**Kick-off: six-wheel radio-controlled stunt car**

A toy retail chain wants a stunt car for its own label, for children over three. It compares us with other suppliers every year, so the set must be complete in one box and few may come back broken. We plan for 100,000 sets a year.

The set is the car, a two-handed gamepad, a bottle for filling and a charging lead. The car drives on six wheels, raises and lowers its own nose, blows water mist from its tail, lights up and makes sounds.

**Car**
- No more than 240 x 205 x 80 mm when it lies flat, and 700 g. The whole set weighs 850 g at most.
- At least 7 km/h on a smooth floor. It also runs on short carpet.
- It turns on the spot, on floor and carpet, without stalling.
- It raises its front axle by at least 50 mm within 2 s, holds it there without using power, and drives in both postures.
- It carries at least 6 ml of water. Overfilling must not wet the electrics.
- It runs on one rechargeable 3.7 V lithium cell for 15 minutes, and charges from a USB-A port.

**Rough play**
- An upward knock of 50 N on the outer edge of any wheel.
- 30 N pressing down on the top of the tail when the car tips over.
- A child forcing the lifting gear by hand with 0.9 N m.

**Gamepad**
- Two AA cells, and no wider than 150 mm, for small hands.
- 2.4 GHz, over at least 10 m. The car stops when the signal is lost.

**Standards**
- EN 71-1 and EN 62115. Battery doors open only with a tool, and their fasteners stay attached.

Processes and suppliers are open.

**Design reasoning**

**What turning on the spot does to six wheels**

The car steers by running its two sides at different speeds. That needs no steering gear, and it gives the turn on the spot. The difficulty is side scrub. At the 700 g limit each wheel carries 1.14 N. With plain rubber tyres and a friction of 0.8, the four end wheels, 60 mm from the middle, resist with 4 x 1.14 x 0.8 x 0.06 = 0.22 N m. At a half track of 76 mm, each side then needs 1.45 N at the rim, or 40 mN m. A small motor behind its gears stalls at 36 mN m (see below), so plain tyres would stop the car.

Each wheel therefore carries free rollers round its rim. A barrel 15.6 mm across with a 19.8 mm tread covers 41.5 degrees of the rim. One row of four leaves large gaps. Two rows, offset by 45 degrees, cover 8 x 41.5 = 332 degrees. The wheel is 56 mm across.

**Raising the nose**

Drive torque alone can't do it. The wheels react with 2 x 36 = 72 mN m at stall, while 6.9 N at about 60 mm ahead of the rear axle needs 0.41 N m.

Instead, two arms swing about the front axle, each with a wheel at its tip. An arm of 60 mm lifts the axle by 60 mm. With a wheelbase of 120 mm, the folded tip wheel stands midway between the other two, with 4 mm to each. The arm is upright after 60 degrees of swing.

The centre of mass must lie behind the tip axles, or the tail rises instead of the nose. So drive motors, cell, main board and tank all lie aft. I estimate 59 mm ahead of the rear axle with the tank empty, against 60 mm for the tip axles.

**Two drive trains that share one plane**

Each side has one 130-size motor, 42 mm ahead of the rear axle. One motor for each wheel would put leads and weight into the arms. Here a pinion drives two compound gears, one train running rearward and one forward. Both have an odd number of idlers, so the wheels turn alike. Five equal gears in each arm carry the drive to the tip wheel.

- Ratio: 39/8 x 30/10 = 14.6.
- Speed: 13,000 / 14.6 = 890 rpm, or 9.4 km/h without load.
- Stall torque on each side: 3.3 mN m x 14.6 x 0.75 = 36 mN m.
- Carpet at 5% drag takes 0.34 N x 28 mm / 2 = 4.8 mN m a side, against 7.7 continuous.

Inside the body, the pins and axles of both trains lie in the plane of the axles, in half-round seats of the chassis. Gears drop in from above, and screwed covers close the seats.

**Lifting torque, holding and abuse**

A third 130 motor lies lengthwise in the keel. Worm and spur gears give 35 x 45/10 x 42/12 = 551:1, so the arms turn at 24 rpm and stall at 3.3 mN m x 551 x 0.33 = 0.6 N m. Leaving the flat is the worst moment. The tip wheels, about 100 g, stay on the floor, so 0.6 kg x 9.81 x 0.06 m = 0.35 N m at the mass limit. The continuous rating is 0.127 N m, so the motor may work this hard only briefly. The worm's lead angle is 4.8 degrees, which friction should hold without power.

As the worm can't be turned back, the gears would have to take whatever a child forces on an arm. So a ridged clutch sits on the cross shaft. Its spring gives 26 N as the 40 degree ridges ride up: 26 N x 4.5 mm x tan(40 + 14) x 3.5 = 0.56 N m at the arms. With the spread of friction I expect 0.5 to 0.7.

The cross shaft drives both arms through 12-tooth pinions on hexagons and 42-tooth journals. Both counts divide by six, so the arms stand parallel however the hexagons go in. The drive axle runs through the hollow journal, which keeps drive and lift independent.

**Knocks on a wheel**

The axle's outer bearing reaches into the wheel, to shorten the lever. A knock of 50 N on the outer row acts 16.5 mm from the middle of the bearing's land: 50 x 16.5 / 2.65 mm³ = 311 MPa in a 3 mm axle. Annealed wire would have little or nothing in hand, so the axles are hardened to HRC 36, about 1,100 MPa.

**Making 4.8 million rollers a year**

At this volume the plastic pieces are injection moulded.

- Body, arms, wheel frames and gamepad are ABS. Body walls are 1.6 mm, most ribs have 0.6 degrees of draft, and window edges lean 4 degrees where the mould's halves shut on each other.
- Each wheel frame is three mouldings. They trap the roller pins between the halves of the spoke tips, with eight screws.
- Rollers are TPE moulded over PP cores.
- Gears are acetal and nylon, mostly one against the other. Cross pinions and journals carry the highest tooth load and are glass-filled nylon.
- Axles, cross shaft and roller pins are headed from wire. The axles are also knurled under their gears and wheels, and the cross shaft under the clutch's driving ring.

**Water beside a circuit board**

The tank hangs in the shell under the rear deck, and its lid is welded on. Inside it measures 30 x 23.2 x 12.6 mm, 8.8 ml before wick and ribs. An O-ring seals its neck to the shell, so overflow runs off outside. The nozzle reaches through the tail, and the keel has drain holes. A wick feeds a 16 mm piezo disc.

**Current, leads and bought parts**

Bought parts include motors, a protected 14500 cell of 500 mAh, switches, disc, speaker, lamps, connectors, gear pins and screws. Switch and battery plug bear 3 A. Each motor driver limits itself to 1.33 A. Mist waits while a driver is limiting, and the wheels get half duty while the arms start. That makes 2 x 1.33 + 0.27 = 2.9 A.

Twin leads run from the board to each device, and none enters an arm. Different connector families or pin counts keep leads out of sockets where they would do harm.

**The gamepad**

Each stick rocks 9.3 degrees on trunnions and presses one of two key switches. Two orange keys work the arms. One board carries radio and switches, above the bay for the AA cells.

**Assembly and service**

Wheels and arms are built first. Wheels are pressed on while the inner end of each axle can still be backed, a tip axle's through the arm's lid. Axles, lift gear, side gears and motors are laid into the chassis, then covers, switch, lamps and board follow. The shell arrives with tank and speaker fitted and takes six screws from below. Cell and door come last. Both battery doors have a captive screw in a brass insert.

**Check against the brief**

- Size: met, 216 x 184 x 70 mm over rollers and skids.
- Mass: about 600 g for the car and 730 g for the set, by estimate. To be weighed.
- Speed: 9.4 km/h without load. To be tested under load, and on short carpet too, as its 5% drag is assumed.
- Turning on the spot: the rollers remove most of the scrub. To be tested on floor and carpet.
- Lift: 60 mm by geometry, but only if the centre of mass truly lies behind the tip axles, where the estimate leaves 1 mm: to be tested. 60 degrees take 0.4 s without load, and the loaded time is to be tested. Holding without power needs a friction above 0.08 in the greased worm: to be tested. All six wheels are driven in both postures.
- Water: about 7 ml net, met by estimate. The overflow path is to be tested.
- 15 minutes: allows 2.0 A on average from 500 mAh. To be tested. The set's lead charges from USB-A.
- 50 N on a wheel: met in the axle. The arms, the bearing seats in the body seam, the wheel's spokes and the roller pins are to be tested. On a flat arm the knock makes 3 N m. The clutch gives way, but if the other arm is held fast, the last gear stage stands only about 1.5 N m: missed in that case. The cross shaft must be split and joined by a second clutch half as strong as the first, which limits this to 0.7 + 0.35 = 1.05 N m and, at 0.25 or more, still carries one arm's half of the lift, 0.18 N m. Both clutches must be short enough to fit between the shaft's bearings, and after a slip of the second the arms stand askew until they are twisted back by hand.
- 30 N on the tail: not yet shown in the wing. Through its roller, 15 N x 16.3 mm / 10.1 mm³ = 24 MPa, and ABS bears about 40, but the roller's slot has sharp corners in this section, which raise the stress. They need a radius, and the peak has to be worked out with it. The glued pegs and the shell under them are to be tested.
- 0.9 N m by hand: met in the gears. The clutch slips first. One arm against the other loads the teeth with 71 N and 56 MPa, of 110. The cross shaft's bearings in the ABS covers are to be tested.
- Gamepad: met, about 131 mm wide, with two AA cells. Range and stopping on signal loss are to be tested.
- Standards: doors met. The rest is for the test house.
- Volume: every process suits 100,000 sets.
- Set: complete, with car, gamepad, 30 ml bottle and charging lead. Lamps and speaker are fitted; mist and sound are to be tried out. How few come back broken needs a life test of gears, clutch and rollers.

Three weak spots remain. The centre of mass has only 1 mm in hand, so it has to be worked out afresh from weighed parts, and if it lies too far forward, the tail needs ballast within the mass limit. The 3 A limit depends on the controller's rules, as everything at once would draw about 4.5 A and could overheat switch and plug. Both, and every connector and lead from cell to board, must bear 5 A, and the charging lead's plug must match: missed. Such parts are likely to be bigger, so the switch's seat in the nose, the sockets on the board and the plug's room in the battery bay have to be worked out with them. And the arms have no stops or sensors, so the controller has only their motor's current to go by. In the model it merely drops the motor after a stall of 1.5 s, so a finger caught as the tip wheel folds to within 4 mm of the rear wheel would stay trapped, as the worm holds. The arms can fold either way round, so the controller must run them back, whichever way they turned, when their motor's current stays high or keeps peaking as a clutch slips. It must do so for half a second, which is 72 degrees at most, even if the key is let go meanwhile. Then it must drop the motor until the key is pressed afresh, as a key still held would close the arms on the finger again. How soon they must run back, and whether half a second frees a finger, has to be tested.

I haven't yet worked the second clutch, the 5 A parts, the arms' running back or the radius in the wing's roller slot into the model that follows. All four hold up its release, and so does the test of how soon and how far the arms run back.

design.py (build123d, millimetres) builds the pieces and their assembly, and ends with product, the parts list, where each made piece names the folder of its shop programs. Its other words: bodies: what moves as one, the first standing still; joins: how the copies of a body hold; joints: a tree, each at 0 in the pose drawn; couples: gears, screws, belts and cables; followers: pushed along until they touch; rolls: how it runs on the floor; springs: their two ends; cables: drawn only; order: each copy with the way it comes from, and how far; show: about six seconds of the product at work; along: threaded on before the wire is fixed; beside: lies by the product; yearly: how many are made in a year; spec: the ratings, loads, sizes and flows of such a product; drives: what moves each axis. Part 1 of 4:

FILE: design.py
"""Six-wheel stunt car with two swing arms, omni wheels and a mist unit, with its gamepad, bottle and charging lead."""

import math
from functools import cache

from build123d import *


# The car's own frame: x to its left, y to the rear, z up, origin in the middle of the rear axle.
WHEELBASE = 120  # rear axle to arm pivot
ARM_LENGTH = 60  # arm pivot to tip axle
ARM_ANGLE = 97  # arms swung down from folded
WHEEL_R = 28
WHEEL_X = 76  # middle plane of a wheel
WALL = 1.6
RIB = 1.4
CORNER_R, ROOT_R = 0.8, 0.5  # inside corners between walls, and at the roots of ribs and bosses
DRAFT, SHUT_OFF = 0.7, 4  # the second is the lean of a window's edge, where the mould's halves shut on each other
PLAY, CLOSE_PLAY = 0.2, 0.12  # on the diameter of moulded bearings, and of those that set the depth of a small pinion's mesh
SCREW_D, PILOT_D, CLEAR_D, BOSS_D, HEAD_ROOM_D = 2.3, 1.8, 2.7, 5, 4.8  # thread-forming screws of the body
SMALL_SCREW_D, SMALL_PILOT_D, SMALL_CLEAR_D, SMALL_HEAD_ROOM_D = 2, 1.6, 2.2, 4.1  # those of wheels, arms, switch and nozzle
SCREW_L, SMALL_SCREW_L = 8, 6  # one length to each size
PIN_D, AXLE_D = 2, 3
PIN_SEAT_D = 2.06  # the pins lie still, and rollers and gears turn on them
GRIP = 0.06  # interference of a moulded bore; what it grips is knurled, or shut in besides
LEAD_IN = 0.3
FLOAT = 0.3  # how far a dowel or boss may stray each way in a slot or an open cup, as long mouldings shrink unequally
SIDES = (1, -1)  # left, right


# ---------------------------------------------------------------- Features that many pieces share

def tan(degrees):
    return math.tan(math.radians(degrees))


def polar(r, degrees):
    return r * math.cos(math.radians(degrees)), r * math.sin(math.radians(degrees))


def both_sides(half):
    """A closed outline from its left half, which runs from front to rear."""
    return [*half, *[(-p[0], *p[1:]) for p in half[::-1] if p[0]]]


def pairs(places):
    return [(side * p[0], *p[1:]) for p in places for side in SIDES]


def box_outline(x0, x1, y0, y1):
    return [(x0, y0), (x1, y0), (x1, y1), (x0, y1)]


def grown(outline, by):
    """The polygon with every side moved outward."""
    turn = math.copysign(1, sum(a[0] * b[1] - a[1] * b[0] for a, b in zip(outline, outline[1:] + outline[:1])))
    corners = []
    for k, corner in enumerate(outline):
        before, here, after = Vector(outline[k - 1]), Vector(corner), Vector(outline[(k + 1) % len(outline)])
        n, m = (way.normalized().cross(Vector(0, 0, turn)) for way in (here - before, after - here))
        moved = here + (n + m) * (by / (1 + n.dot(m)))
        corners.append((moved.X, moved.Y))
    return corners


def drafted(outline, z0, z1, draft=DRAFT, plane=Plane.XY):
    """A prism that has the outline at z0 and narrows toward z1; a negative draft widens it."""
    a, b = ([plane.from_local_coords((u, v, z)) for u, v in points] for points, z in ((outline, z0), (grown(outline, -abs(z1 - z0) * tan(draft)), z1)))
    return Solid(Shell([Face(Wire.make_polygon(corners)) for corners in (a, b, *[(a[k - 1], a[k], b[k], b[k - 1]) for k in range(len(a))])])).fix()


def wall(x0, x1, y0, y1, top, root, draft=0.6):
    """A rib with these sizes at its free edge, thicker at its root."""
    return drafted(box_outline(x0, x1, y0, y1), top, root, -draft)


def post(x, y, d, z0, z1, draft=-DRAFT):
    """A round boss or hole of diameter d at z0, which widens toward z1; a positive draft narrows it."""
    plane, length = Plane((x, y, z0), z_dir=(0, 0, z1 - z0)), abs(z1 - z0)
    return Solid.make_cone(d / 2, d / 2 - length * tan(draft), length, plane) if draft else Solid.make_cylinder(d / 2, length, plane)


def rod(d, start, end):
    way = Vector(end) - Vector(start)
    return Solid.make_cylinder(d / 2, way.length, Plane(start, z_dir=way))


def brick(x0, x1, y0, y1, z0, z1):
    return Solid.make_box(abs(x1 - x0), abs(y1 - y0), abs(z1 - z0), Plane((min(x0, x1), min(y0, y1), min(z0, z1))))


def across(profile, x0, x1):
    """A side profile (y, z) drawn out from x0 to x1."""
    return Solid.extrude(Face(Wire.make_polygon([(x0, y, z) for y, z in profile])), (x1 - x0, 0, 0))


def turned(profile, plane=Plane.XY):
    """A profile (r, z) revolved about the plane's normal."""
    face = Face(Wire.make_polygon([plane.from_local_coords((r, 0, z)) for r, z in profile]))
    return Solid.revolve(face, 360, Axis(plane.origin, plane.z_dir))


def pilot(x, y, mouth, floor, d=PILOT_D):
    """The cored hole for a thread-forming screw or a pin, with a lead-in; a deep one has draft."""
    depth = abs(floor - mouth)
    return turned([(0, -0.01), (d / 2 + 0.3, -0.01), (d / 2, 0.4), (d / 2 - depth * tan(0.55) * (depth > 4), depth), (0, depth)], Plane((x, y, mouth), z_dir=(0, 0, floor - mouth)))


def pilot_slot(x, y, mouth, floor, d, way):
    """A shallow pilot that is drawn out along way, and locates only across it."""
    plane, depth = Plane((x, y, mouth), x_dir=way, z_dir=(0, 0, floor - mouth)), abs(floor - mouth)
    half = [(d / 2 + LEAD_IN, -0.01), (d / 2, 0.4), (d / 2, depth)]
    middle = across([*half, *[(-r, z) for r, z in half[::-1]]], -FLOAT, FLOAT).moved(plane.location)
    return middle.fuse(*[pilot(x, y, mouth, floor, d).translate(plane.x_dir * end * FLOAT) for end in SIDES])


def inside_corners(shape, least=0):
    """The edges, of that length at least, where two faces meet in a sharp inside corner."""
    first, corners = {}, ShapeList()
    for face in shape.faces():
        for edge in face.edges():
            if edge not in first:
                first[edge] = face, edge
            elif edge.length > least:
                other, along = first[edge]
                middle = along.position_at(0.5)
                if other.normal_at(middle).cross(face.normal_at(middle)).dot(along.tangent_at(0.5)) < -0.8:
                    corners.append(edge)
    return corners


def roots(builder):
    """The inside corners that the last feature has made with what was there before."""
    middles = [edge.position_at(0.5) for edge in builder.edges(Select.NEW)]
    return [edge for edge in inside_corners(builder.part) if any((edge.position_at(0.5) - middle).length < 0.01 for middle in middles)]


def with_mirror(solids):
    return [*solids, *[s.mirror(Plane.YZ) for s in solids]]


def round_about(solids, count, start=0):
    return [s.rotate(Axis.Z, start + 360 * k / count) for k in range(count) for s in solids]


def faceted(rings, inset=0):
    """A solid through closed rings of corners, from the lowest to the highest; with inset, the room inside its wall."""
    grid, count = [[Vector(p) for p in ring] for ring in rings], len(rings[0])

    def normal(i, j):
        a, b, c, d = grid[i][j % count], grid[i][(j + 1) % count], grid[i + 1][(j + 1) % count], grid[i + 1][j % count]
        return (c - a).cross(d - b).normalized()

    def inward(i, j):
        around = [normal(k, m) for k in (i - 1, i) if 0 <= k < len(grid) - 1 for m in (j - 1, j)]
        way = sum(around, Vector())
        way = Vector(way.X, way.Y, way.Z * (0 < i < len(grid) - 1)).normalized()
        return way * (-inset * len(around) / sum(way.dot(n) for n in around))

    return Solid.make_loft([Wire.make_polygon([p + inward(i, j) for j, p in enumerate(ring)]) for i, ring in enumerate(grid)], ruled=True)


# ---------------------------------------------------------------- The body's skin

PIVOT_Y = -WHEELBASE
SIDE_X = 45  # side wall at the seam
NOSE_SEAM_Z, SEAM_RISE = 3, (-149, -141)  # the seam climbs to the lamps between these y
TAIL_Y = 37
FLOOR_Z, KEEL_Z = -18, -21
# One row for each upright crease, from nose to tail: its corners at the seam, the belt and the shoulder.
CREASES = [
    ((9, -160.5, NOSE_SEAM_Z), (9, -159, 9), (9, -153.5, 19)),
    ((22, -159, NOSE_SEAM_Z), (21.5, -157.5, 9), (21, -152, 19)),
    ((43, SEAM_RISE[0], NOSE_SEAM_Z), (42.5, -147.5, 12), (37, -144, 21)),
    ((44.5, SEAM_RISE[1], 0), (43.5, -139, 14), (35, -136, 24)),
    ((SIDE_X, -118, 0), (44, -118, 19), (32.5, -118, 30)),
    ((SIDE_X, -99, 0), (43.5, -99, 23), (33, -94, 32)),
    ((SIDE_X, -43, 0), (43, -42, 22.5), (33, -40, 32)),
    ((46, -25, 0), (45.5, -25, 19), (41.5, -21, 29.5)),
    ((46, 9, 0), (45.5, 8, 16.5), (40, 11, 24)),
    ((42, 25, 0), (41, 24, 13), (35, 22, 22)),
    ((27, TAIL_Y, 0), (26.5, 36, 12), (25, 32, 21)),
]
# Rows of the top surface: y, then the height of the hood's crown, of the fenders 22 from the middle and of their outer edge.
DECK_ROWS = [(-168, 5.5, -3, -9), (-156, 16, 9.5, 4), (-144, 24.3, 20, 12), (-132, 29.8, 27.2, 18), (-118, 33.4, 31.3, 23), (-102, 35.7, 33.7, 27), (-86, 36.8, 34.8, 29.5),
             (-66, 37, 35, 30.5), (-46, 36.5, 34.5, 30.5), (-26, 35.3, 33.3, 28.8), (-8, 32.8, 30.8, 26), (10, 28.8, 26.8, 22.5), (28, 23.5, 21.5, 17.5), (46, 17, 15, 11)]
HOOD = [(11.5, -166), (14, -154), (18, -141), (23, -119), (25, -94), (26, -66), (25.5, -49), (22.5, -31), (26.5, -12), (32, 6), (30, 24), (24, 42)]
HOOD_STRIP, STRIP_HEIGHT = [(2.5, -162), (8, -134), (8.5, -122), (4, -110)], 0.7
TROUGH, TROUGH_DEPTH = [(9, -96), (12.5, -90), (17, -72), (12.5, -48), (11, -27), (17.5, -8), (17.5, 27)], 2.6
INTAKE, INTAKE_DEPTH = [(11.5, -164), (22, -164), (21.5, -150), (20.5, -144), (16, -144), (12, -153)], 6.5
BELLY = [(-170, 1.5), (-158, -4), (-126, FLOOR_Z), (12, FLOOR_Z), (42, -6)]
KEEL = [(-147, -5), (-146, -11.5), (-136, KEEL_Z), (14, KEEL_Z), (26, -9)]
KEEL_PLAN = [(9, -152), (17.5, -112), (17.5, -34), (32.5, -22), (32.5, 40)]  # it widens round the battery bay
FRONT_FLARE = [(-138.5, -4), (-139.5, 0), (-138.5, 6.5), (-133, 12), (-112, 14.5), (-102, 8), (-100, 0), (-101, -4)]
REAR_FLARE = [(-38, -4), (-39, 0), (-37.5, 7), (-28, 14.5), (-19, 15), (4, 13.5), (11, 7), (12.5, 0), (11.5, -4)]
FLARE_X = 47
DRUM_D, FRONT_DRUM_X, REAR_DRUM_X, AXLE_NECK_D, AXLE_NECK_X = 21, 48.5, 54, 11, 59.5


def flanks(inset):
    seam = [row[0] for row in CREASES]
    chine = [(x - 0.6 - 1.6 * (y < -145), y + 3.5 * (y < -145) - 1.5 * (y > 20), -12) for x, y, _ in seam]
    foot = [(x - 2.5, y + 3 * (y < -135) - 3 * (y > 20), -24) for x, y, _ in chine]
    top = [(x * 0.5, -60 + (y + 60) * 0.88, 46) for x, y, _ in (row[2] for row in CREASES)]
    return faceted([both_sides(ring) for ring in (foot, chine, seam, [row[1] for row in CREASES], [row[2] for row in CREASES], top)], inset)


@cache
def deck(which, drop=0):
    """All that lies under the hood or under the fenders, lowered by drop (measured square to the slope)."""
    sections = []
    for k, (y, crown, fender, edge) in enumerate(DECK_ROWS):
        before, after = DECK_ROWS[max(k - 1, 0)], DECK_ROWS[min(k + 1, len(DECK_ROWS) - 1)]
        down = drop * math.hypot(1, (after[1] - before[1]) / (after[0] - before[0]))
        half = [(0, crown), (22, crown - 1.1), (50, crown - 5.5)] if which == "hood" else [(0, fender + 0.25 * (fender - edge)), (22, fender), (50, edge)]
        points = [Vector(x, y, z - down) for x, z in [*[(-x, z) for x, z in half[:0:-1]], *half]]
        under = [points[-1], Vector(50, y, -40), Vector(-50, y, -40), points[0]]
        sections.append(Wire([Edge.make_spline(points, parameters=[p.X for p in points]), *(Edge.make_line(a, b) for a, b in zip(under, under[1:]))]))
    return Solid.make_loft(sections)


def above_seam(lift=0):
    return across([(-260, NOSE_SEAM_Z + lift), (SEAM_RISE[0], NOSE_SEAM_Z + lift), (SEAM_RISE[1], lift), (140, lift), (140, 120), (-260, 120)], -160, 160)


def drums(inset):
    """The round housings of the arm journals and the rear axles."""
    r, neck = DRUM_D / 2 - inset, AXLE_NECK_D / 2 - inset
    rear = [(0, 44.6 - 2 * inset), (r, 44.6 - 2 * inset), (r, REAR_DRUM_X - 1.5 - inset / 2), (r - 1.5 + inset / 2, REAR_DRUM_X - inset), (neck, REAR_DRUM_X - inset), (neck, AXLE_NECK_X - inset), (0, AXLE_NECK_X - inset)]
    solids = [turned(rear, Plane.YZ)]
    if not inset:
        solids.append(turned([(0, 43.8), (9, 43.8), (9, FRONT_DRUM_X - 0.6), (8.4, FRONT_DRUM_X), (0, FRONT_DRUM_X)], Plane.YZ.shift_origin((0, PIVOT_Y, 0))))
    return with_mirror(solids)


def flares(inset):
    """Raised arches over the axles, with a chamfered edge; the front ones stay solid, as they carry the journals."""
    rings = [[(x, y, z) for x, y in grown(box_outline(36, FLARE_X - inset, -150, 20), -abs(z) * tan(1.5))] for z in (-20, 0, 20)]
    arches = [drafted(grown(outline, 1.5 - inset * 1.2), 42.5, FLARE_X + 0.5, 30, Plane.YZ) for outline in (FRONT_FLARE, REAR_FLARE)[bool(inset):]]
    return with_mirror([(arch & faceted(rings)).solid() for arch in arches])


@cache
def upper_skin(inset=0):
    """The shell as one solid that reaches below the seam; with inset, what lies that far inside it."""
    with BuildPart() as skin:
        add(deck("hood", inset))
        add(drafted(grown(both_sides(HOOD), -inset - 0.6), 37, -3, -2), mode=Mode.INTERSECT)
        add(deck("fenders", inset))
        if not inset:
            add(drafted(both_sides(HOOD_STRIP), 34, 10, -1) & deck("hood", -STRIP_HEIGHT))
        add(drafted(grown(both_sides(TROUGH), inset * 1.15 + 1), 38, 16, 10) - deck("hood", TROUGH_DEPTH + inset), mode=Mode.SUBTRACT)
        add(flanks(inset), mode=Mode.INTERSECT)
        add([(pocket - deck("hood", INTAKE_DEPTH + inset)).solid() for pocket in with_mirror([drafted(grown(INTAKE, inset), -2, 30, -2)])], mode=Mode.SUBTRACT)
    return skin.part


def belly(inset):
    return (flanks(inset) & across(grown([*BELLY, (42, 12), (-170, 12)], -inset), -60, 60)).solid()


def keel(inset):
    return (across(grown([*KEEL, (26, -2), (-147, -2)], -inset), inset - 30, 30 - inset) & drafted(grown(both_sides(KEEL_PLAN), -inset), KEEL_Z - 1, 0, -4)).solid()


@cache
def lower_skin(inset=0):
    """The chassis as one solid that reaches above the seam; with inset, what lies that far inside it."""
    return belly(inset) + keel(inset)


def chassis_room():
    """The chassis' inside: floor and keel run into the walls with a radius, but for the blunt corners at the nose and beside the tail."""
    tub, sump = belly(WALL), keel(WALL)
    floor, bottom = ([edge for face in room.faces() if face.normal_at().Z < -0.6 for edge in face.edges()] for room in (tub, sump))
    rim = [edge for edge in floor if floor.count(edge) == 1 and not (edge.center().Y < -135 or 12 < edge.center().Y < 30)]
    return tub.fillet(CORNER_R, rim) + sump.fillet(CORNER_R, bottom)


# ---------------------------------------------------------------- Omni wheel: the axle is z, outboard is +z

ROW_Z = 8  # the two rows lie this far to each side of the wheel's middle
ROLLERS = 4  # in a row; the rows are offset by half a step
ROLLER_R = 7.8
ROLLER_AT = WHEEL_R - ROLLER_R  # roller axis from the wheel's axis
TREAD_HALF, TREAD_END_R, CORE_HALF, CORE_R, FLANGE_R = 9.9, 5.9, 11.9, 3.5, 5.3
TREAD_SLOTS, SLOT_W, SLOT_FLOOR, TREAD_BAND = 12, 1.3, 6.15, 1.6
ROLLER_PIN_L = 28
TIP_FACE = CORE_HALF + 0.3  # the spoke tips leave the rollers end play
TIP_R, TIP_H, TIP_SCREW_R = 26.4, 4.5, 22
HUB_R, HUB_Z = 9.6, 15
WHEEL_SCREW_SEAT, PILOT_CAP = 2, 5.5  # two diameters of thread, under a cap of this height
HUB_END, HUB_BORE_END, HUB_WEB_Z = -5.6, 5, 0  # the carrier's hub grips the knurled axle between the first two z
SLEEVE_D, SLEEVE_END_X, SLEEVE_LAND = 7.2, WHEEL_X + HUB_END - 0.4, 5  # the axle's outer bearing reaches into the wheel, between its rows


def make_roller_tread():
    with BuildPart() as tread:
        with BuildSketch(Plane.XZ):
            with BuildLine():
                Polyline((TREAD_END_R, TREAD_HALF), (0, TREAD_HALF), (0, -TREAD_HALF), (TREAD_END_R, -TREAD_HALF))
                ThreePointArc((TREAD_END_R, -TREAD_HALF), (ROLLER_R, 0), (TREAD_END_R, TREAD_HALF))
            make_face()
        revolve(axis=Axis.Z)
        slot = box_outline(SLOT_FLOOR, ROLLER_R + 2, -SLOT_W / 2, SLOT_W / 2)
        add(round_about([drafted(slot, way * TREAD_BAND / 2, way * (TREAD_HALF + 1), -DRAFT) for way in SIDES], TREAD_SLOTS), mode=Mode.SUBTRACT)
        Cylinder(CORE_R, 2 * CORE_HALF, mode=Mode.SUBTRACT)  # moulded over the core
    return tread.part


def make_roller_core():
    bore = (PIN_D + PLAY) / 2  # parallel, so that core and pin bend as one and share a knock: 210 MPa in the pin at 50 N
    half = [(CORE_R, TREAD_HALF), (FLANGE_R, TREAD_HALF), (FLANGE_R, CORE_HALF - 0.5), (FLANGE_R - 0.5, CORE_HALF), (bore + LEAD_IN, CORE_HALF), (bore, CORE_HALF - LEAD_IN)]
    with BuildPart() as core:
        add(turned([*half, *[(r, -z) for r, z in half[::-1]]]))
    return core.part


def roller_places(row):
    """The rollers of the outer (1) or inner (-1) row, each with its axis along its own z."""
    return [Rot(0, 0, 45 * (row > 0) + 360 * k / ROLLERS) * Pos(ROLLER_AT, 0, row * ROW_Z) * Rot(90, 0, 0) for k in range(ROLLERS)]


def pin_seats():
    return round_about([rod(PIN_SEAT_D, (ROLLER_AT, -ROLLER_PIN_L / 2 - 0.15, 0), (ROLLER_AT, ROLLER_PIN_L / 2 + 0.15, 0))], ROLLERS, 45)


def star_plate():
    return drafted([polar(14.5 if k % 3 == 0 else 12.4, 30 * k) for k in range(12)], 0, RIB, 2)


def spoke_sector(z0, z1):
    """The eighth of the wheel that holds the spoke on +x; its sides lean, so that it narrows toward z1."""
    return drafted(grown([(0, 0), polar(3 * WHEEL_R, -22.5), polar(3 * WHEEL_R, 22.5)], abs(z0) * tan(SHUT_OFF)), z0, z1, SHUT_OFF)


@cache
def half_row():
    """Half of a row's frame, standing on its joint face z = 0 with spokes along x and y: tips with pin seats, webs and hub."""
    corner = TIP_FACE * math.sqrt(2)
    with BuildPart() as frame:
        add(post(0, 0, 2 * TIP_R, 0, TIP_H, 4))
        fillet(frame.edges().group_by(Axis.Z)[-1], 2)
        add(drafted([(corner, 0), (corner + 12, -12), (corner + 12, 12)], 0, TIP_H + 1, 1), mode=Mode.INTERSECT)
        add([drafted(box_outline(TIP_R - 1.7, TIP_R + 2, y - 0.7, y + 0.7), 1.8, TIP_H + 1, -2) for y in (-3.2, 3.2)], mode=Mode.SUBTRACT)  # tread notches
        add(drafted(box_outline(HUB_R - 1, corner + 2, -0.9, 0.9), 0, TIP_H))
        add(round_about(frame.solids(), ROLLERS)[1:])
        add(post(0, 0, 2 * HUB_R - 1.5, 0, RIB, 0))
        add(pin_seats(), mode=Mode.SUBTRACT)
    return frame.part


def tip_screws():
    return [polar(TIP_SCREW_R, 360 * k / ROLLERS) for k in range(ROLLERS)]


@cache
def screwed_half_row():
    """The half that the screws pass through, with a cup round each head."""
    with BuildPart() as frame:
        add(half_row())
        add([post(x, y, 6.3, 0, TIP_H + 1.2, DRAFT) for x, y in tip_screws()])
        add([post(x, y, SMALL_HEAD_ROOM_D, WHEEL_SCREW_SEAT, 8) for x, y in tip_screws()] + [post(x, y, SMALL_CLEAR_D, -1, 3, 0) for x, y in tip_screws()], mode=Mode.SUBTRACT)
    return frame.part


def tip_pilots():
    return [pilot(x, y, 0, SMALL_SCREW_L - WHEEL_SCREW_SEAT + 0.5, SMALL_PILOT_D) for x, y in tip_screws()]


def spokes(top):
    """Four grooved blades that flare into the hub ring and fall toward the tips."""
    blade = [(HUB_R - 2, -4.4), (12.5, -2.1), (TIP_SCREW_R + 1.9, -1.9), (TIP_SCREW_R + 1.9, 1.9), (12.5, 2.1), (HUB_R - 2, 4.4)]
    with BuildPart() as star:
        add(drafted(blade, 0, top, 1.5))
        split(bisect_by=Plane((HUB_R, 0, top - 0.4), z_dir=(top - 0.4 - PILOT_CAP, 0, TIP_SCREW_R + 0.8 - HUB_R)), keep=Keep.BOTTOM)
        add(drafted(box_outline(HUB_R + 1, TIP_SCREW_R - 2, -0.45, 0.45), TIP_H + 0.15, top + 1, -4), mode=Mode.SUBTRACT)
    return round_about(star.solids(), ROLLERS)


def make_outer_star():
    top = HUB_Z - ROW_Z
    with BuildPart() as star:
        add([half_row(), star_plate(), *spokes(top)])
        add(post(0, 0, 2 * HUB_R + 0.2, 0, top, 1))
        add(turned([(0, top + 1), (HUB_R - 1.1, top + 1), (HUB_R - 1.4, top - 1.6), (6.5, top - 1.6), (6.3, top - 0.7), (4, top - 0.7), (3.6, top - 1.2), (3.5, 1.9), (0, 1.9)]), mode=Mode.SUBTRACT)  # dished face
        add(turned([(0, -1), (HUB_R - 1.35, -1), (HUB_R - 1.5, top - 3), (4.95, top - 3), (4.8, 0.6), (0, 0.6)]), mode=Mode.SUBTRACT)  # cored from behind
        add([post(*polar(5.6, 30 + 60 * k), 1.7, top - 0.1, top - 2, -3) for k in range(6)])  # wheel nuts
        add([post(*polar(11.1, 90 * k + a), 1.6, RIB + 0.9, RIB - 0.2, -3) for k in range(ROLLERS) for a in (27, 63)])  # rivets
        add(tip_pilots() + round_about([drafted([(HUB_R - 0.2, -2.2), (13.5, -0.7), (13.5, 0.7), (HUB_R - 0.2, 2.2)], -1, 3.2, 2)], ROLLERS), mode=Mode.SUBTRACT)
    return star.part


def make_inner_star():
    with BuildPart() as star:
        add([screwed_half_row(), star_plate()])
        add(post(0, 0, 2 * HUB_R + 0.2, 0, TIP_H + 0.8, 1))
        add([post(0, 0, 2 * (HUB_R - RIB), RIB, 8), post(0, 0, SLEEVE_D + 2, -1, 3, 0)], mode=Mode.SUBTRACT)
    return star.part


def make_wheel_carrier():
    with BuildPart() as carrier:
        add(screwed_half_row().moved(Pos(0, 0, ROW_Z) * Rot(180, 0, 0)))
        add((half_row() + [post(x, y, 3.6, PILOT_CAP, TIP_H - 0.5, -5) for x, y in tip_screws()] - tip_pilots()).moved(Pos(0, 0, -ROW_Z) * Rot(0, 0, 45)))
        for row in SIDES:  # each eighth of the drum has the draft of the spoke that stands on it
            add(round_about([(post(0, 0, 2 * HUB_R + 0.2, row * ROW_Z, -row * ROW_Z, DRAFT).rotate(Axis.Z, 180) & spoke_sector(-row * HUB_Z, row * HUB_Z)).solid()], ROLLERS, 45 * (row < 0)))
        fillet([edge for edge in inside_corners(carrier.part, 1) if edge.length < TIP_H + 0.5 and math.hypot(edge.center().X, edge.center().Y) < HUB_R + 1], CORNER_R)  # the spokes' roots
        add(turned([(0, ROW_Z + 1), (HUB_R - 1.3, ROW_Z + 1), (HUB_R - 1.45, HUB_WEB_Z + WALL), (0, HUB_WEB_Z + WALL)]), mode=Mode.SUBTRACT)
        add(turned([(0, -ROW_Z - 1), (HUB_R - 1.3, -ROW_Z - 1), (HUB_R - 1.45, HUB_WEB_Z), (0, HUB_WEB_Z)]), mode=Mode.SUBTRACT)
        add([post(0, 0, 6.6, end, HUB_WEB_Z + WALL / 2) for end in (HUB_END, HUB_BORE_END + RIB)])
        fillet(inside_corners(carrier.part, HUB_R).filter_by_position(Axis.Z, HUB_WEB_Z - 0.1, HUB_WEB_Z + WALL + 0.1), CORNER_R)
        add(round_about([wall(2.5, HUB_R - 1, -0.55, 0.55, HUB_END + 0.4, HUB_WEB_Z + 0.5)], ROLLERS, 45))  # gussets take a side knock off the web
        add([pilot(0, 0, HUB_END, HUB_END + 1, AXLE_D + GRIP / 2), post(0, 0, AXLE_D - GRIP, HUB_WEB_Z, HUB_END, -0.55), post(0, 0, AXLE_D - GRIP, HUB_WEB_Z, HUB_BORE_END, 0)], mode=Mode.SUBTRACT)
    return carrier.part


# ---------------------------------------------------------------- Gearing

FINE, COARSE = 0.5, 0.6  # modules
PRESSURE_ANGLE, BACKLASH, TIP_LAND = 20, 0.12, 0.18
# Wheel drive: (39 / 8) x (30 / 10) = 14.6 : 1, so 890 rpm and 9.4 km/h without load
PINION_T, COMPOUND_T, COMPOUND_PINION_T, SIDE_T, ARM_T = 8, 39, 10, 30, 25
PINION_SHIFT, COMPOUND_SHIFT, COMPOUND_SPREAD = 0.5, 0.45, 0.25  # profile shifts keep the wheels' tips off the pinions' roots; the second one spreads its centres
DRIVE_RATIO = COMPOUND_T / PINION_T * SIDE_T / COMPOUND_PINION_T
SIDE_STEP, ARM_STEP = COARSE * SIDE_T, COARSE * ARM_T
COMPOUND_AT = FINE * (PINION_T + COMPOUND_T) / 2  # from the motor, forward and rearward
FIRST_IDLER_AT = COMPOUND_AT + COARSE * (COMPOUND_PINION_T + SIDE_T) / 2 + COMPOUND_SPREAD
# Motors, cell and board lie aft, so that the folded car's weight falls behind its tip axles and the arms raise the nose, with the tank empty too
IDLERS = {1: 1, -1: 3}  # rearward and forward
MOTOR_Y = -FIRST_IDLER_AT - IDLERS[1] * SIDE_STEP
TRAIN_Y = {way: [MOTOR_Y + way * at for at in (COMPOUND_AT, *[FIRST_IDLER_AT + k * SIDE_STEP for k in range(count + 1)])] for way, count in IDLERS.items()}  # compound, idlers, axle
GEAR_W, THRUST = 4, 0.2  # a gear's hub stands this far beyond its teeth
AXLE_GEAR_W, GATE_PAD_AT = 3.5, 2.3  # room for the gates' scars: the axle gears are narrower, and the arm's gears are fed on a pad this far outside their bore
MOTOR_X, TROUGH_X, TRAIN_X, PIN_SEAT_X = 29, 30.6, 31, 39.4  # motor's face, inner wall's face, side gears, outer seats
COMPOUND_X, COMPOUND_W, PINION_X, PINION_W = 35.9, 2.6, 31.2, 7.5  # the large gear clears the idler's hub with all end play taken up
SIDE_PIN_L, ARM_PIN_L, WORM_PIN_L, SKID_PIN_L = 12, 8, 18, 14
# Arm swing: 35 x (45 / 10) x (42 / 12) = 551 : 1, so 24 rpm; the worm's lead angle of 4.8 degrees holds the pose
# 12 and 42 divide by 6: whichever way a hexagon goes in, the teeth stand alike, and both arms mesh parallel
WORM_R, WORM_L, WORM_WHEEL_T, WORM_PINION_T, CLUTCH_T, CROSS_T, JOURNAL_T = 3, 11, 35, 10, 45, 12, 42
WORM_PINION_SHIFT, CROSS_SHIFT, LONG_TEETH = 0.5, 0.35, 1.1  # with all play taken up, both spur stages keep a contact ratio over 1.1
LIFT_RATIO = WORM_WHEEL_T * CLUTCH_T / WORM_PINION_T * JOURNAL_T / CROSS_T
MOTOR_RPM = 13000
CROSS_Y = PIVOT_Y - COARSE * (CROSS_T + JOURNAL_T) / 2
WORM_WHEEL_Y = CROSS_Y + FINE * (WORM_PINION_T + CLUTCH_T) / 2
WORM_Z = -WORM_R - FINE * WORM_WHEEL_T / 2
LIFT_MOTOR_Y = WORM_WHEEL_Y + 9  # its face
WORM_Y = LIFT_MOTOR_Y - 2  # its rear end
WORM_SEATS = -4.3, 9.1  # inner faces of the worm wheel's bearing walls
WORM_PINION_X = 2.1, 6.7  # its pinion's teeth bear 30 MPa when the clutch slips
JOURNAL_X, JOURNAL_W, JOURNAL_D, JOURNAL_AF = 35.6, 6.2, 12, 9
CROSS_AF, CROSS_SHOULDER_X, CROSS_HALF, CROSS_SEAT_X = 2.6, JOURNAL_X - THRUST, JOURNAL_X + JOURNAL_W + THRUST, (32.6, 34.5)  # hexagon ends, and the bearings, which stand clear of the pinions' gates
CROSS_GRIP = 0.02  # glass-filled nylon bears little stretch; the hexagon drives its pinion, and a rib keeps it on
COLLAR_D, COLLAR_W = 4.6, 0.8  # headed on axles and cross shaft
# The clutch gear rides on the ring's spigot, and its 40 degree ridges lift it 0.7 against a spring of 3.8 N/mm, which then gives 26 N.
# So the clutch slips at 0.5 to 0.7 N m on the arms, twice what lifts the car from flat. On one arm that is 56 N and 44 MPa at most, in teeth that bear 110,
# and the last stage also stands 1.5 N m of one arm twisted against the other, which no clutch sees.
CLUTCH_X, CLUTCH_W, CLUTCH_R, CLUTCH_TEETH, CLUTCH_RING_W, SPIGOT_D = 3, 5.5, 6, 6, 2.4, 5.2
RIDGE_H, RIDGE_ANGLE = 0.7, 40
CLUTCH_SPRING = {"wire": 0.9, "outer": 7.2, "active_coils": 7, "fitted_length": 14, "free_length": 20}
CLUTCH_SPRING_X, CLUTCH_END_X = CLUTCH_X - CLUTCH_SPRING["fitted_length"], 15  # spring and ring lie between a clip and a collar of the shaft
WASHER_T, CLIP_T, CLIP_GROOVE_D, CLIP_D, CLIP_MOUTH = 0.5, 0.4, 2.5, 6, 2.1  # ISO 7089 M3 and JIS B 2805 E-ring 2.5
CLIP_X = CLUTCH_SPRING_X - WASHER_T - CLIP_T
ARM_X, ARM_SEAM_X, ARM_OUT_X, ARM_GEAR_X = 49, 53, 59.2, 52.3
# A tip axle's bearings lie 17 apart: they bear 0.25 MPa at 0.14 m/s as the car runs, and 9 MPa under a knock of 50 N on the outer rollers
AXLE_END_X, LONG_AXLE_X, TIP_AXLE_X = WHEEL_X + HUB_BORE_END, 28, 49.6
AXLE_STUB_D, AXLE_SHOULDER_X, AXLE_COLLAR_X = 2.5, TRAIN_X + AXLE_GEAR_W + THRUST, ARM_GEAR_X + GEAR_W + THRUST  # each gear is pressed up to a shoulder
AXLE_THRUST_X = AXLE_COLLAR_X + COLLAR_W + 0.15  # a pull on a wheel brings the collar against this face
BUSH_D, BUSH_X, BUSH_FLANGE_X = 7.8, REAR_DRUM_X - WALL - 1.3, REAR_DRUM_X - WALL - 0.1


def toothed(module, teeth, shift=0, thinning=BACKLASH / 2, addendum=1):
    """An involute gear's outline, with a tooth on +x and rounded roots; tips that would come to a point are cut back."""
    pitch = module * teeth / 2
    base, tip, root = pitch * math.cos(math.radians(PRESSURE_ANGLE)), pitch + (addendum + shift) * module, pitch - (addendum + 0.25 - shift) * module
    thickness = module * (math.pi / 2 + 2 * shift * tan(PRESSURE_ANGLE)) - thinning
    involute = lambda r: math.sqrt(max((r / base) ** 2 - 1, 0)) - math.acos(min(base / r, 1))
    half = lambda r: thickness / 2 / pitch + involute(pitch) - involute(r)
    while 2 * tip * half(tip) < TIP_LAND:
        tip -= 0.01
    low = max(base, root + 0.25 * module)
    flank = [(r, math.degrees(half(r))) for r in (low, (low + tip) / 2, tip)]
    edges = []
    for k in range(teeth):
        at = lambda corner, side, step=k: polar(corner[0], 360 * step / teeth + side * corner[1])
        edges += [Edge.make_three_point_arc(*(at(c, side) for c in flank)) for side in SIDES]
        edges += [Edge.make_line(at(flank[2], -1), at(flank[2], 1)), Edge.make_three_point_arc(at(flank[0], 1), at((root, 180 / teeth), 1), at(flank[0], -1, k + 1))]
    return Face(Wire(edges))


def teeth_of(module, teeth, z0, z1, **form):
    return Solid.extrude(toothed(module, teeth, **form), (0, 0, z1 - z0)).translate((0, 0, z0))


def bore(d, z0, z1):
    """A through bore with a lead-in at both ends."""
    return turned([(0, z0 - 0.1), (d / 2 + 0.3, z0 - 0.1), (d / 2, z0 + 0.2), (d / 2, z1 - 0.2), (d / 2 + 0.3, z1 + 0.1), (0, z1 + 0.1)])


def hexagon(af, z0, z1):
    return drafted([polar(af / math.sqrt(3), 60 * k) for k in range(6)], z0, z1, 0)


def dish(inner, outer, face, floor):
    """The ring-shaped recess that leaves a gear its hub, web and rim."""
    lean = abs(face - floor) * tan(1.5)
    return turned([(inner, face), (outer, face), (outer - lean, floor), (inner + lean, floor)])


def spur_gear(teeth, shaft, fit, width=GEAR_W, gate_pad=False):
    root = COARSE * (teeth / 2 - 1.25)
    with BuildPart() as gear:
        add(teeth_of(COARSE, teeth, 0, width))
        add([dish(shaft / 2 + 1.6, root - 1.4, face, floor) for face, floor in ((-0.1, (width - WALL) / 2), (width + 0.1, (width + WALL) / 2))], mode=Mode.SUBTRACT)
        add(post(0, 0, shaft + 2.4, -THRUST, width + THRUST, 0))
        if gate_pad:
            add(post(0, shaft / 2 + GATE_PAD_AT, 1.6, width + THRUST, width / 2, -2))
        add(bore(shaft + fit, -THRUST, width + THRUST), mode=Mode.SUBTRACT)
    return gear.part


def make_side_idler():
    return spur_gear(SIDE_T, PIN_D, PLAY)


def make_axle_gear():
    return spur_gear(SIDE_T, AXLE_STUB_D, -GRIP, AXLE_GEAR_W)


def make_arm_idler():
    return spur_gear(ARM_T, PIN_D, PLAY, gate_pad=True)


def make_arm_gear():
    return spur_gear(ARM_T, AXLE_D, -GRIP, gate_pad=True)


def make_motor_pinion():
    hub = COMPOUND_X - PINION_X - 0.4
    with BuildPart() as pinion:
        add(teeth_of(FINE, PINION_T, hub, PINION_W, shift=PINION_SHIFT, thinning=0))
        add(post(0, 0, 5.4, 0, hub, 0))
        add(pilot(0, 0, 0, hub - 0.4, PIN_D - GRIP), mode=Mode.SUBTRACT)  # only the hub grips the shaft
        add(turned([(0, hub - 0.6), (PIN_D / 2 - GRIP, hub - 0.6), (PIN_D / 2 + 0.02, hub - 0.4), (PIN_D / 2 + 0.02, PINION_W + 1), (0, PINION_W + 1)]), mode=Mode.SUBTRACT)  # under the teeth it is only guided
    return pinion.part


def make_compound_gear():
    step, end = COMPOUND_X - TRAIN_X, PIN_SEAT_X - TRAIN_X - THRUST
    with BuildPart() as gear:
        add(teeth_of(COARSE, COMPOUND_PINION_T, -THRUST, step, shift=COMPOUND_SHIFT))
        add(teeth_of(FINE, COMPOUND_T, step, step + COMPOUND_W, shift=-PINION_SHIFT, thinning=BACKLASH))
        add(dish(2.5, 7.5, step + COMPOUND_W + 0.1, step + 1.5), mode=Mode.SUBTRACT)
        add(post(0, 0, 4.4, step + 1, end, 0))
        add(bore(PIN_D + CLOSE_PLAY, -THRUST, end), mode=Mode.SUBTRACT)
    return gear.part


def make_worm():
    lead, tip, root = math.pi * FINE, WORM_R + FINE, WORM_R - 1.25 * FINE
    half_gap = lambda r: lead / 4 + BACKLASH / 4 + (r - WORM_R) * tan(PRESSURE_ANGLE)
    section = Face(Wire.make_polygon([(r, 0, way * half_gap(r)) for r, way in ((root, -1), (tip + 0.1, -1), (tip + 0.1, 1), (root, 1))]))
    groove = Solid.sweep(section, Wire([Edge.make_helix(lead, lead, WORM_R)]), is_frenet=True)
    mesh = WORM_Y - WORM_WHEEL_Y  # a groove lies here on +x
    with BuildPart() as worm:
        Cylinder(tip, WORM_L, align=(Align.CENTER, Align.CENTER, Align.MIN), rotation=(0, 0, 50))
        for turn in range(-3, 4):
            add(groove.translate((0, 0, mesh + turn * lead)), mode=Mode.SUBTRACT)
        add(bore(PIN_D - GRIP, 0, WORM_L), mode=Mode.SUBTRACT)
    return worm.part


def make_worm_wheel():
    start, end = WORM_SEATS[0] + THRUST, WORM_SEATS[1] - THRUST
    with BuildPart() as gear:
        add(teeth_of(FINE, WORM_WHEEL_T, -1.5, 1.5))
        add(teeth_of(FINE, WORM_PINION_T, 1.5, WORM_PINION_X[1], shift=WORM_PINION_SHIFT, thinning=0, addendum=LONG_TEETH))
        add([post(0, 0, 4.4, start, 0, 0), post(0, 0, 4, 0, end, 0), post(0, 0, 7, 0, WORM_PINION_X[0], 0)])  # hubs, and a shroud at the pinion's foot
        add(bore(PIN_D + CLOSE_PLAY, start, end), mode=Mode.SUBTRACT)
    return gear.part


def clutch_teeth(z, inner, outer):
    """Radial ridges that stand on z."""
    foot = 0.2 + (RIDGE_H + 0.2) / tan(RIDGE_ANGLE)
    return round_about([across([(-foot, z - 0.2), (foot, z - 0.2), (0.2, z + RIDGE_H), (-0.2, z + RIDGE_H)], inner, outer)], CLUTCH_TEETH)


def make_clutch_gear():
    with BuildPart() as gear:
        add(teeth_of(FINE, CLUTCH_T, 0, CLUTCH_W, shift=-WORM_PINION_SHIFT, thinning=BACKLASH, addendum=LONG_TEETH))
        add(dish(4.2, 8.8, -0.1, CLUTCH_W - 1.8), mode=Mode.SUBTRACT)
        add(clutch_teeth(CLUTCH_W, 3.4, CLUTCH_R - 0.3))
        add(bore(SPIGOT_D + CLOSE_PLAY, 0, CLUTCH_W), mode=Mode.SUBTRACT)
    return gear.part


def make_clutch_ring():
    start, end = -CLUTCH_W - 4, CLUTCH_END_X - CLUTCH_X - CLUTCH_W  # its hub is pressed on a knurl, up to the collar
    with BuildPart() as driver:
        add([post(0, 0, 2 * CLUTCH_R, 0, CLUTCH_RING_W, 0), post(0, 0, SPIGOT_D, 0.5, -CLUTCH_W, 0), post(0, 0, SPIGOT_D, -CLUTCH_W, start, 2), post(0, 0, 6.4, end, 1)])
        add([*clutch_teeth(0, 3.1, CLUTCH_R + 1), bore(AXLE_D - GRIP, 0, end), post(0, 0, AXLE_D + 0.04, 0.1, start - 1, -0.5)], mode=Mode.SUBTRACT)
    return driver.part


def make_cross_pinion():
    width = CROSS_HALF - CROSS_SHOULDER_X
    with BuildPart() as pinion:
        add(teeth_of(COARSE, CROSS_T, 0, width, shift=CROSS_SHIFT, addendum=LONG_TEETH))
        add([hexagon(CROSS_AF - CROSS_GRIP, -1, width + 1), pilot(0, 0, 0, 0.41, CROSS_AF - 0.2)], mode=Mode.SUBTRACT)
    return pinion.part


def make_arm_journal():
    r, flange, shoulder, end = JOURNAL_D / 2, SIDE_X - WALL - 0.5 - JOURNAL_X, ARM_X - JOURNAL_X, ARM_GEAR_X - 0.3 - JOURNAL_X
    with BuildPart() as journal:
        add(teeth_of(COARSE, JOURNAL_T, 0, JOURNAL_W, shift=-CROSS_SHIFT, addendum=LONG_TEETH))
        add(turned([(0, 1), (r + 1.2, 1), (r + 1.2, flange), (r, flange), (r - 0.05, shoulder - 0.3), (r - 0.4, shoulder), (0, shoulder)]))
        add(hexagon(JOURNAL_AF, shoulder - 1, end))
        chamfer(journal.edges().group_by(Axis.Z)[-1], 0.4)
        add([dish(2.9, 4.7, -0.1, shoulder - 1.5), dish(6.3, 9.9, -0.1, JOURNAL_W - 1.8)], mode=Mode.SUBTRACT)
        add(pilot(0, 0, end, -0.1, AXLE_D + PLAY + 0.3), mode=Mode.SUBTRACT)  # it narrows to a bearing under the teeth, so that the axle carries this end
    return journal.part


def make_axle_bush():
    r, flange, end = BUSH_D / 2, BUSH_FLANGE_X, SLEEVE_END_X
    with BuildPart() as bush:  # the rear axle's outer bearing is one piece, which the seam can't pinch
        add(turned([(0, BUSH_X), (r + 1.5, BUSH_X), (r + 1.5, flange), (r, flange), (r - 0.06, AXLE_NECK_X), (SLEEVE_D / 2 - 0.3, end), (0, end)]))
        add([pilot(0, 0, BUSH_X, AXLE_THRUST_X, COLLAR_D + 0.5), *sleeve_bore()], mode=Mode.SUBTRACT)
    return bush.part


def sleeve_bore():
    """An axle's outer bearing, and the relief behind it."""
    return [bore(AXLE_D + PLAY, AXLE_THRUST_X, SLEEVE_END_X), post(0, 0, AXLE_D + 2 * PLAY, SLEEVE_END_X - SLEEVE_LAND, AXLE_THRUST_X - 0.1)]


def steel_rod(d, length):
    with BuildPart() as pin:
        Cylinder(d / 2, length, align=(Align.CENTER, Align.CENTER, Align.MIN))
        chamfer(pin.edges().filter_by(GeomType.CIRCLE), d / 10)
    return pin.part


def collar_profile(z):
    r, rim = AXLE_D / 2, COLLAR_D / 2
    return [(r, z), (rim - 0.2, z), (rim, z + 0.2), (rim, z + COLLAR_W - 0.2), (rim - 0.2, z + COLLAR_W), (r, z + COLLAR_W)]


def axle_profile(start):
    """From the inner end, at that distance from the car's middle, to the wheel; a long axle begins with a thinner stub."""
    r, stub = AXLE_D / 2, AXLE_STUB_D / 2
    inner = [(stub - LEAD_IN, start), (stub, start + LEAD_IN), (stub, AXLE_SHOULDER_X - 0.2), (r, AXLE_SHOULDER_X + 0.1)] if start < AXLE_SHOULDER_X else [(r - LEAD_IN, start), (r, start + LEAD_IN)]
    return [(0, start), *inner, *collar_profile(AXLE_COLLAR_X), (r, AXLE_END_X - LEAD_IN), (r - LEAD_IN, AXLE_END_X), (0, AXLE_END_X)]


# The axles are hardened and tempered, and knurled under gears and wheel: a knock of 50 N on the outer rollers bends them with 310 MPa
def make_long_axle():
    with BuildPart() as axle:
        add(turned(axle_profile(LONG_AXLE_X)))
    return axle.part


def make_tip_axle():
    with BuildPart() as axle:
        add(turned(axle_profile(TIP_AXLE_X)))
    return axle.part


def make_roller_pin():
    return steel_rod(PIN_D, ROLLER_PIN_L)


def make_skid_pin():
    return steel_rod(PIN_D, SKID_PIN_L)  # knurled under its roller


def cross_shaft_profile():
    r = AXLE_D / 2
    return [(0, -CROSS_HALF), (r - 0.4, -CROSS_HALF), (r, 0.4 - CROSS_HALF), *collar_profile(CLUTCH_END_X), (r, CROSS_HALF - 0.4), (r - 0.4, CROSS_HALF), (0, CROSS_HALF)]


def make_cross_shaft():
    with BuildPart() as shaft:
        add(turned(cross_shaft_profile()))
        add([post(0, 0, COLLAR_D, way * CROSS_SHOULDER_X, way * (CROSS_HALF + 1), 0) - hexagon(CROSS_AF, -CROSS_HALF - 2, CROSS_HALF + 2) for way in SIDES], mode=Mode.SUBTRACT)
        add(ring(CLIP_GROOVE_D, COLLAR_D, CLIP_T + 0.05).translate((0, 0, CLIP_X)), mode=Mode.SUBTRACT)
    return shaft.part


def ring(inner, outer, height):
    with BuildPart() as tube:
        with BuildSketch():
            Circle(outer / 2)
            Circle(inner / 2, mode=Mode.SUBTRACT)
        extrude(amount=height)
    return tube.part


def make_clutch_clip():
    with BuildPart() as clip:
        add(ring(CLIP_GROOVE_D, CLIP_D, CLIP_T))
        add(brick(0, CLIP_D, -CLIP_MOUTH / 2, CLIP_MOUTH / 2, 0, CLIP_T), mode=Mode.SUBTRACT)
    return clip.part


def coil(spring):
    return ring(spring["outer"] - 2 * spring["wire"], spring["outer"], spring["fitted_length"])


def make_clutch_spring():
    return coil(CLUTCH_SPRING)


# ---------------------------------------------------------------- Swing arm: x runs from pivot to tip, z is the distance from the car's middle

ARM_R, ARM_WALL = 10.3, 1.5
ARM_BULGE = 29, -15.5  # on the edge that leads when the arm stands
ARM_SCREWS = [(ARM_STEP / 2, 7.2), (3.5 * ARM_STEP, 7.2), (2 * ARM_STEP, -11.4)]
ARM_SCREW_SEAT = ARM_X + 1.8
ARM_STATIONS = [k * ARM_STEP for k in range(5)]
TIP_CAP_D, TIP_CAP_H, ARM_TOE = 9.6, 0.5, (ARM_LENGTH + ARM_R + 1.2, 2.5)  # the disc over the tip axle, and the small lug at the arm's end

def arm_outline(inset, z):
    r, (peak, depth) = ARM_R - inset, ARM_BULGE
    lean = math.degrees(math.atan2(-depth - ARM_R, peak))
    root, tip = polar(r, -90 - lean), Vector(ARM_LENGTH, 0) + polar(r, -90 + lean)
    crest = [(peak - 2, depth + inset + 0.3), (peak, depth + inset + 0.1), (peak + 2, depth + inset + 0.3)]
    edges = [Edge.make_line((0, r), (ARM_LENGTH, r)), Edge.make_three_point_arc((ARM_LENGTH, r), (ARM_LENGTH + r, 0), tip), Edge.make_line(tip, crest[2]),
             Edge.make_three_point_arc(*crest[::-1]), Edge.make_line(crest[0], root), Edge.make_three_point_arc(root, (-r, 0), (0, r))]
    return Wire(edges).translate((0, 0, z))


def arm_slab(*levels):
    """The arm's outline lofted through (inset, z)."""
    return Solid.make_loft([arm_outline(*level) for level in levels], ruled=True)


def arm_lid(side):
    floor, top = ARM_X + ARM_WALL, ARM_GEAR_X - 0.3
    with BuildPart() as lid:
        add(arm_slab((0.8, ARM_X), (0.1, ARM_X + 0.7), (0, ARM_SEAM_X)))
        add(arm_slab((1.02, ARM_SEAM_X - 1), (1.02, ARM_SEAM_X + 1)))  # lip
        add(arm_slab((ARM_WALL + 0.52, floor), (ARM_WALL + 0.44, ARM_SEAM_X + 2)), mode=Mode.SUBTRACT)
        add([post(x, 0, d, top, floor - 0.2) for x, d in zip(ARM_STATIONS, (13.4, 4.4, 4.4, 4.4, 5.6))] + [post(x, y, 5.9, top, floor - 0.2) for x, y in ARM_SCREWS])
        add([room for x, y in ARM_SCREWS for room in (post(x, y, 4.3, top, ARM_SEAM_X + 1, 0), brick(x - 3, x + 3, y - 5, y + 5, ARM_SEAM_X, ARM_SEAM_X + 2))], mode=Mode.SUBTRACT)
        add(post(ARM_LENGTH, 0, TIP_CAP_D, ARM_X + 0.1, ARM_X - TIP_CAP_H, 10))
        add([hexagon(JOURNAL_AF - GRIP, ARM_X - 1, top + 1), *[pilot(x, 0, top, ARM_X + 0.95, PIN_SEAT_D) for x in ARM_STATIONS[1:4]]], mode=Mode.SUBTRACT)
        add([post(ARM_LENGTH, 0, AXLE_D + PLAY, top, TIP_AXLE_X - 0.15, 0), post(ARM_LENGTH, 0, AXLE_D + PLAY, top - 0.2, top + 0.1, -45)], mode=Mode.SUBTRACT)
        add([hole for x, y in ARM_SCREWS for hole in (post(x, y, SMALL_HEAD_ROOM_D, ARM_SCREW_SEAT, ARM_X - 1), post(x, y, SMALL_CLEAR_D, ARM_X, top + 1, 0))], mode=Mode.SUBTRACT)
        panels = [box_outline(x, x + 9.5, -2.5, 6.5) for x in (12.5, 23.5, 34.5)]
        stripes = [[(10, -5), (43, -5), (48.5, -9.6), (47, -9.9), (42.5, -6.2), (10, -6.2)], [(13, -7.4), (41, -7.4), (44.5, -10.3), (43, -10.6), (40.5, -8.5), (13, -8.5)]]
        add([drafted(outline, ARM_X + 0.1, ARM_X - 0.25, 10) for outline in panels])
        add([drafted(outline, ARM_X + 0.35, ARM_X - 1, -10) for outline in stripes] + [turned([(4.9, ARM_X - 1), (5.8, ARM_X - 1), (5.7, ARM_X + 0.35), (5, ARM_X + 0.35)]).translate((ARM_LENGTH, 0, 0))], mode=Mode.SUBTRACT)
        if side < 0:
            mirror(about=Plane.XZ, mode=Mode.REPLACE)
    return lid.part


def sleeve():
    """An axle's bearing on the arm's case, with six gussets that lead its load to the rim."""
    r, root = SLEEVE_D / 2, ARM_OUT_X - 0.2
    gusset = Solid.make_loft([Wire.make_polygon([(x, y, z) for x, y in box_outline(r - 1, reach, -half, half)]) for z, reach, half in ((root, ARM_R - 1.2, 0.7), (root + 6.5, r - 0.3, 0.55))])
    return [turned([(0, AXLE_THRUST_X), (r - 0.6, AXLE_THRUST_X), (r, root), (r - 0.3, SLEEVE_END_X), (0, SLEEVE_END_X)]), *round_about([gusset], 6, 30)]


def arm_case(side):
    floor, bosses = ARM_OUT_X - ARM_WALL, ARM_GEAR_X + GEAR_W + 0.35
    with BuildPart() as case:
        add(arm_slab((0, ARM_SEAM_X), (0.12, ARM_OUT_X - 0.8), (0.9, ARM_OUT_X)))
        add([arm_slab((ARM_WALL, ARM_SEAM_X - 1), (ARM_WALL + 0.12, floor)), arm_slab((0.95, ARM_SEAM_X - 1), (0.95, ARM_SEAM_X + 1.1))], mode=Mode.SUBTRACT)
        fillet(inside_corners(case.part).group_by(Axis.Z)[-1], CORNER_R)
        add([post(x, 0, 4.4, bosses, floor + 0.2) for x in ARM_STATIONS[1:4]] + [post(x, y, 2 * SMALL_SCREW_D, ARM_GEAR_X - 0.3, floor + 0.2) for x, y in ARM_SCREWS])
        add([solid.translate((x, 0, 0)) for x in ARM_STATIONS[::4] for solid in sleeve()])
        fillet(inside_corners(case.part).filter_by_position(Axis.Z, ARM_OUT_X - 0.1, ARM_OUT_X + 0.1), ROOT_R)
        add(drafted(box_outline(ARM_LENGTH + ARM_R - 0.7, ARM_TOE[0], -ARM_TOE[1], ARM_TOE[1]), ARM_SEAM_X, ARM_SEAM_X + 3, 5))
        add([solid.translate((x, 0, 0)) for x in ARM_STATIONS[::4] for solid in sleeve_bore()] + [pilot(x, 0, bosses, ARM_OUT_X - 0.95, PIN_SEAT_D) for x in ARM_STATIONS[1:4]], mode=Mode.SUBTRACT)
        add([pilot(x, y, ARM_GEAR_X - 0.3, ARM_SCREW_SEAT + SMALL_SCREW_L + 1, SMALL_PILOT_D) for x, y in ARM_SCREWS], mode=Mode.SUBTRACT)
        add([drafted(box_outline(x0, x1, y - 0.6, y + 0.6), ARM_OUT_X - 0.4, ARM_OUT_X + 1, -10) for x0, x1, y in ((11, 49, 6.5), (11, 49, 4), (9, 51, -4), (11, 49, -6.5), (17, 43, -9))], mode=Mode.SUBTRACT)  # flutes
        if side < 0:
            mirror(about=Plane.XZ, mode=Mode.REPLACE)
    return case.part


def make_left_arm_lid():
    return arm_lid(1)


def make_right_arm_lid():
    return arm_lid(-1)


def make_left_arm_case():
    return arm_case(1)


def make_right_arm_case():
    return arm_case(-1)


# ---------------------------------------------------------------- Chassis, covers and shell, in the car's frame

MOTOR_D, MOTOR_FLATS, MOTOR_L, MOTOR_CAP, MOTOR_BOSS_D, MOTOR_BOSS_H, MOTOR_SHAFT_L, MOTOR_TABS, MOTOR_TAB_AT = 20.1, 15.1, 25, 5, 6.1, 1.6, 9, 3, 6.6  # size 130
SIDE_PINS, PIN_BLOCK = [y for train in TRAIN_Y.values() for y in train[:-1]], 2  # and the half width of the blocks that seat them
TROUGH_ENDS = CROSS_Y - 4.6, 12
SHELL_SCREWS = [(37, -145, 1, 12.5), (21.5, -64, 21, 31), (31, 21, 9, 18.5)]
TOWER_CUP, CUP_D, SEAM_TAB = 1.2, 4.7, 2.5  # the middle towers' cups locate the shell, the far ones are open, and tabs along the flanks stand inside its wall
COVER_SCREWS, COVER_DOWELS = [(24.5, -130), (24.5, -78), (24.5, -27), (24.5, 14.3)], [(25.5, -125), (25.5, -84.5), (25.5, 5)]
CAP_SCREW = COVER_SCREWS[0][0], 2 * CROSS_Y - COVER_SCREWS[0][1]  # it faces the first cover screw across the cross shaft
CAP_X, CAP_HALF, CAP_TOP = CAP_SCREW[0] - 3, AXLE_D / 2 + RIB, 2 * WALL  # between the two, a cap of the cover holds the shaft down as its pinion climbs the journal's gear
LIFT_COVER_Y, LIFT_SCREWS, LIFT_DOWELS, DOWEL_D, DOWEL_H = -102, [(15.8, -115), (15.8, -91)], [(15.8, -103)], 2, 2.4
BOARD_SCREWS, BOARD_Z, BOARD_Y, BOARD_W, BOARD_L, BOARD_T = [(17, -22)], 15, -33, 54, 48, 1.2
BAY_X, BAY_Y, BAY_ROOF_Z, BAY_GATE, TONGUE_X = 28, (-16, 9), -4.6, (-13, -6), 7  # battery bay for a 14500 cell, which lies across, and its plug
DOOR_X, DOOR_Y, DOOR_T, DOOR_SCREW, DOOR_CUP, DOOR_EAR = 29.3, (-17.3, 10), 1.5, (0, -22), 2.1, 4.6
DOOR_SCREW_D, DOOR_SCREW_L, DOOR_NECK_D, DOOR_NECK_L, DOOR_HOLE_D = 2.5, 6, 1.8, 2.3, 2.1  # the door's hole is smaller than the thread, and keeps the screw by its neck
INSERT_D, INSERT_L, INSERT_BOSS_D = 3.5, 4, 6.6  # brass, M2.5
DRAINS = [(6, -72), (4, 16.5)]  # in the keel
SWITCH_Y, SWITCH_Z, SWITCH_HOLES, SWITCH_TRAVEL, SWITCH_LEVER = -151.5, 1, 15, 3, 3
LAMP_AT, LAMP_TURN, LAMP_SUNK = (32.5, -154, NOSE_SEAM_Z), 25, 5.8  # the flange lies this far behind the skin
LAMP_RIB_L, LAMP_NOTCH_W = 10.5, 1.2  # a nose lamp lies on a rib, with its flange in a notch
TAIL_LAMP_X = 11
SKID_R, SKID_HALF, LUG_R, LUG_X = 5, 3, 3.3, 7
NOSE_SKID, WING_SKID = (-162, 7.3), (43.5, 36.5)
SPEAKER_Y, SPEAKER_Z, SPEAKER_D = -72, 31.2, 20
# The black roof piece in sections: y, half width and height of its foot, half width and height of its ridge
CANOPY = [(-125, 0.7, 31.8, 0.4, 33.2), (-112, 3.2, 34.2, 1, 36.6), (-104, 3.2, 35, 1.2, 37.5), (-98, 8, 35.5, 2.2, 37.8), (-94, 8.2, 34, 2.8, 37.9), (-86, 8.4, 34, 3.5, 38), (-72, 13.6, 34, 8, 38), (-56, 8, 34, 4.5, 37.4), (-51.5, 6, 34, 4, 35.4)]
CANOPY_PEGS, PEG_D = (-90, -57.5), 2.6
WING_PEG, WING_FOOT_Z = (23, 27), 23.6
FILLER_Y, FILLER_Z, NECK_D, NECK_BORE = 12, 28, 9, 6.4
NECK_RING_D, NECK_RING_CORD, NECK_RING_SQUEEZE = NECK_D, 1.5, 0.35  # an O-ring seals the neck to the shell, so that overflow runs off outside
NECK_SHOULDER_Z = FILLER_Z - WALL - NECK_RING_CORD + NECK_RING_SQUEEZE
NOZZLE_Z, NOZZLE_D, TANK_EAR_X, TANK_EAR_Y, TANK_TOP = 8, 10.4, 20.5, 6, 18
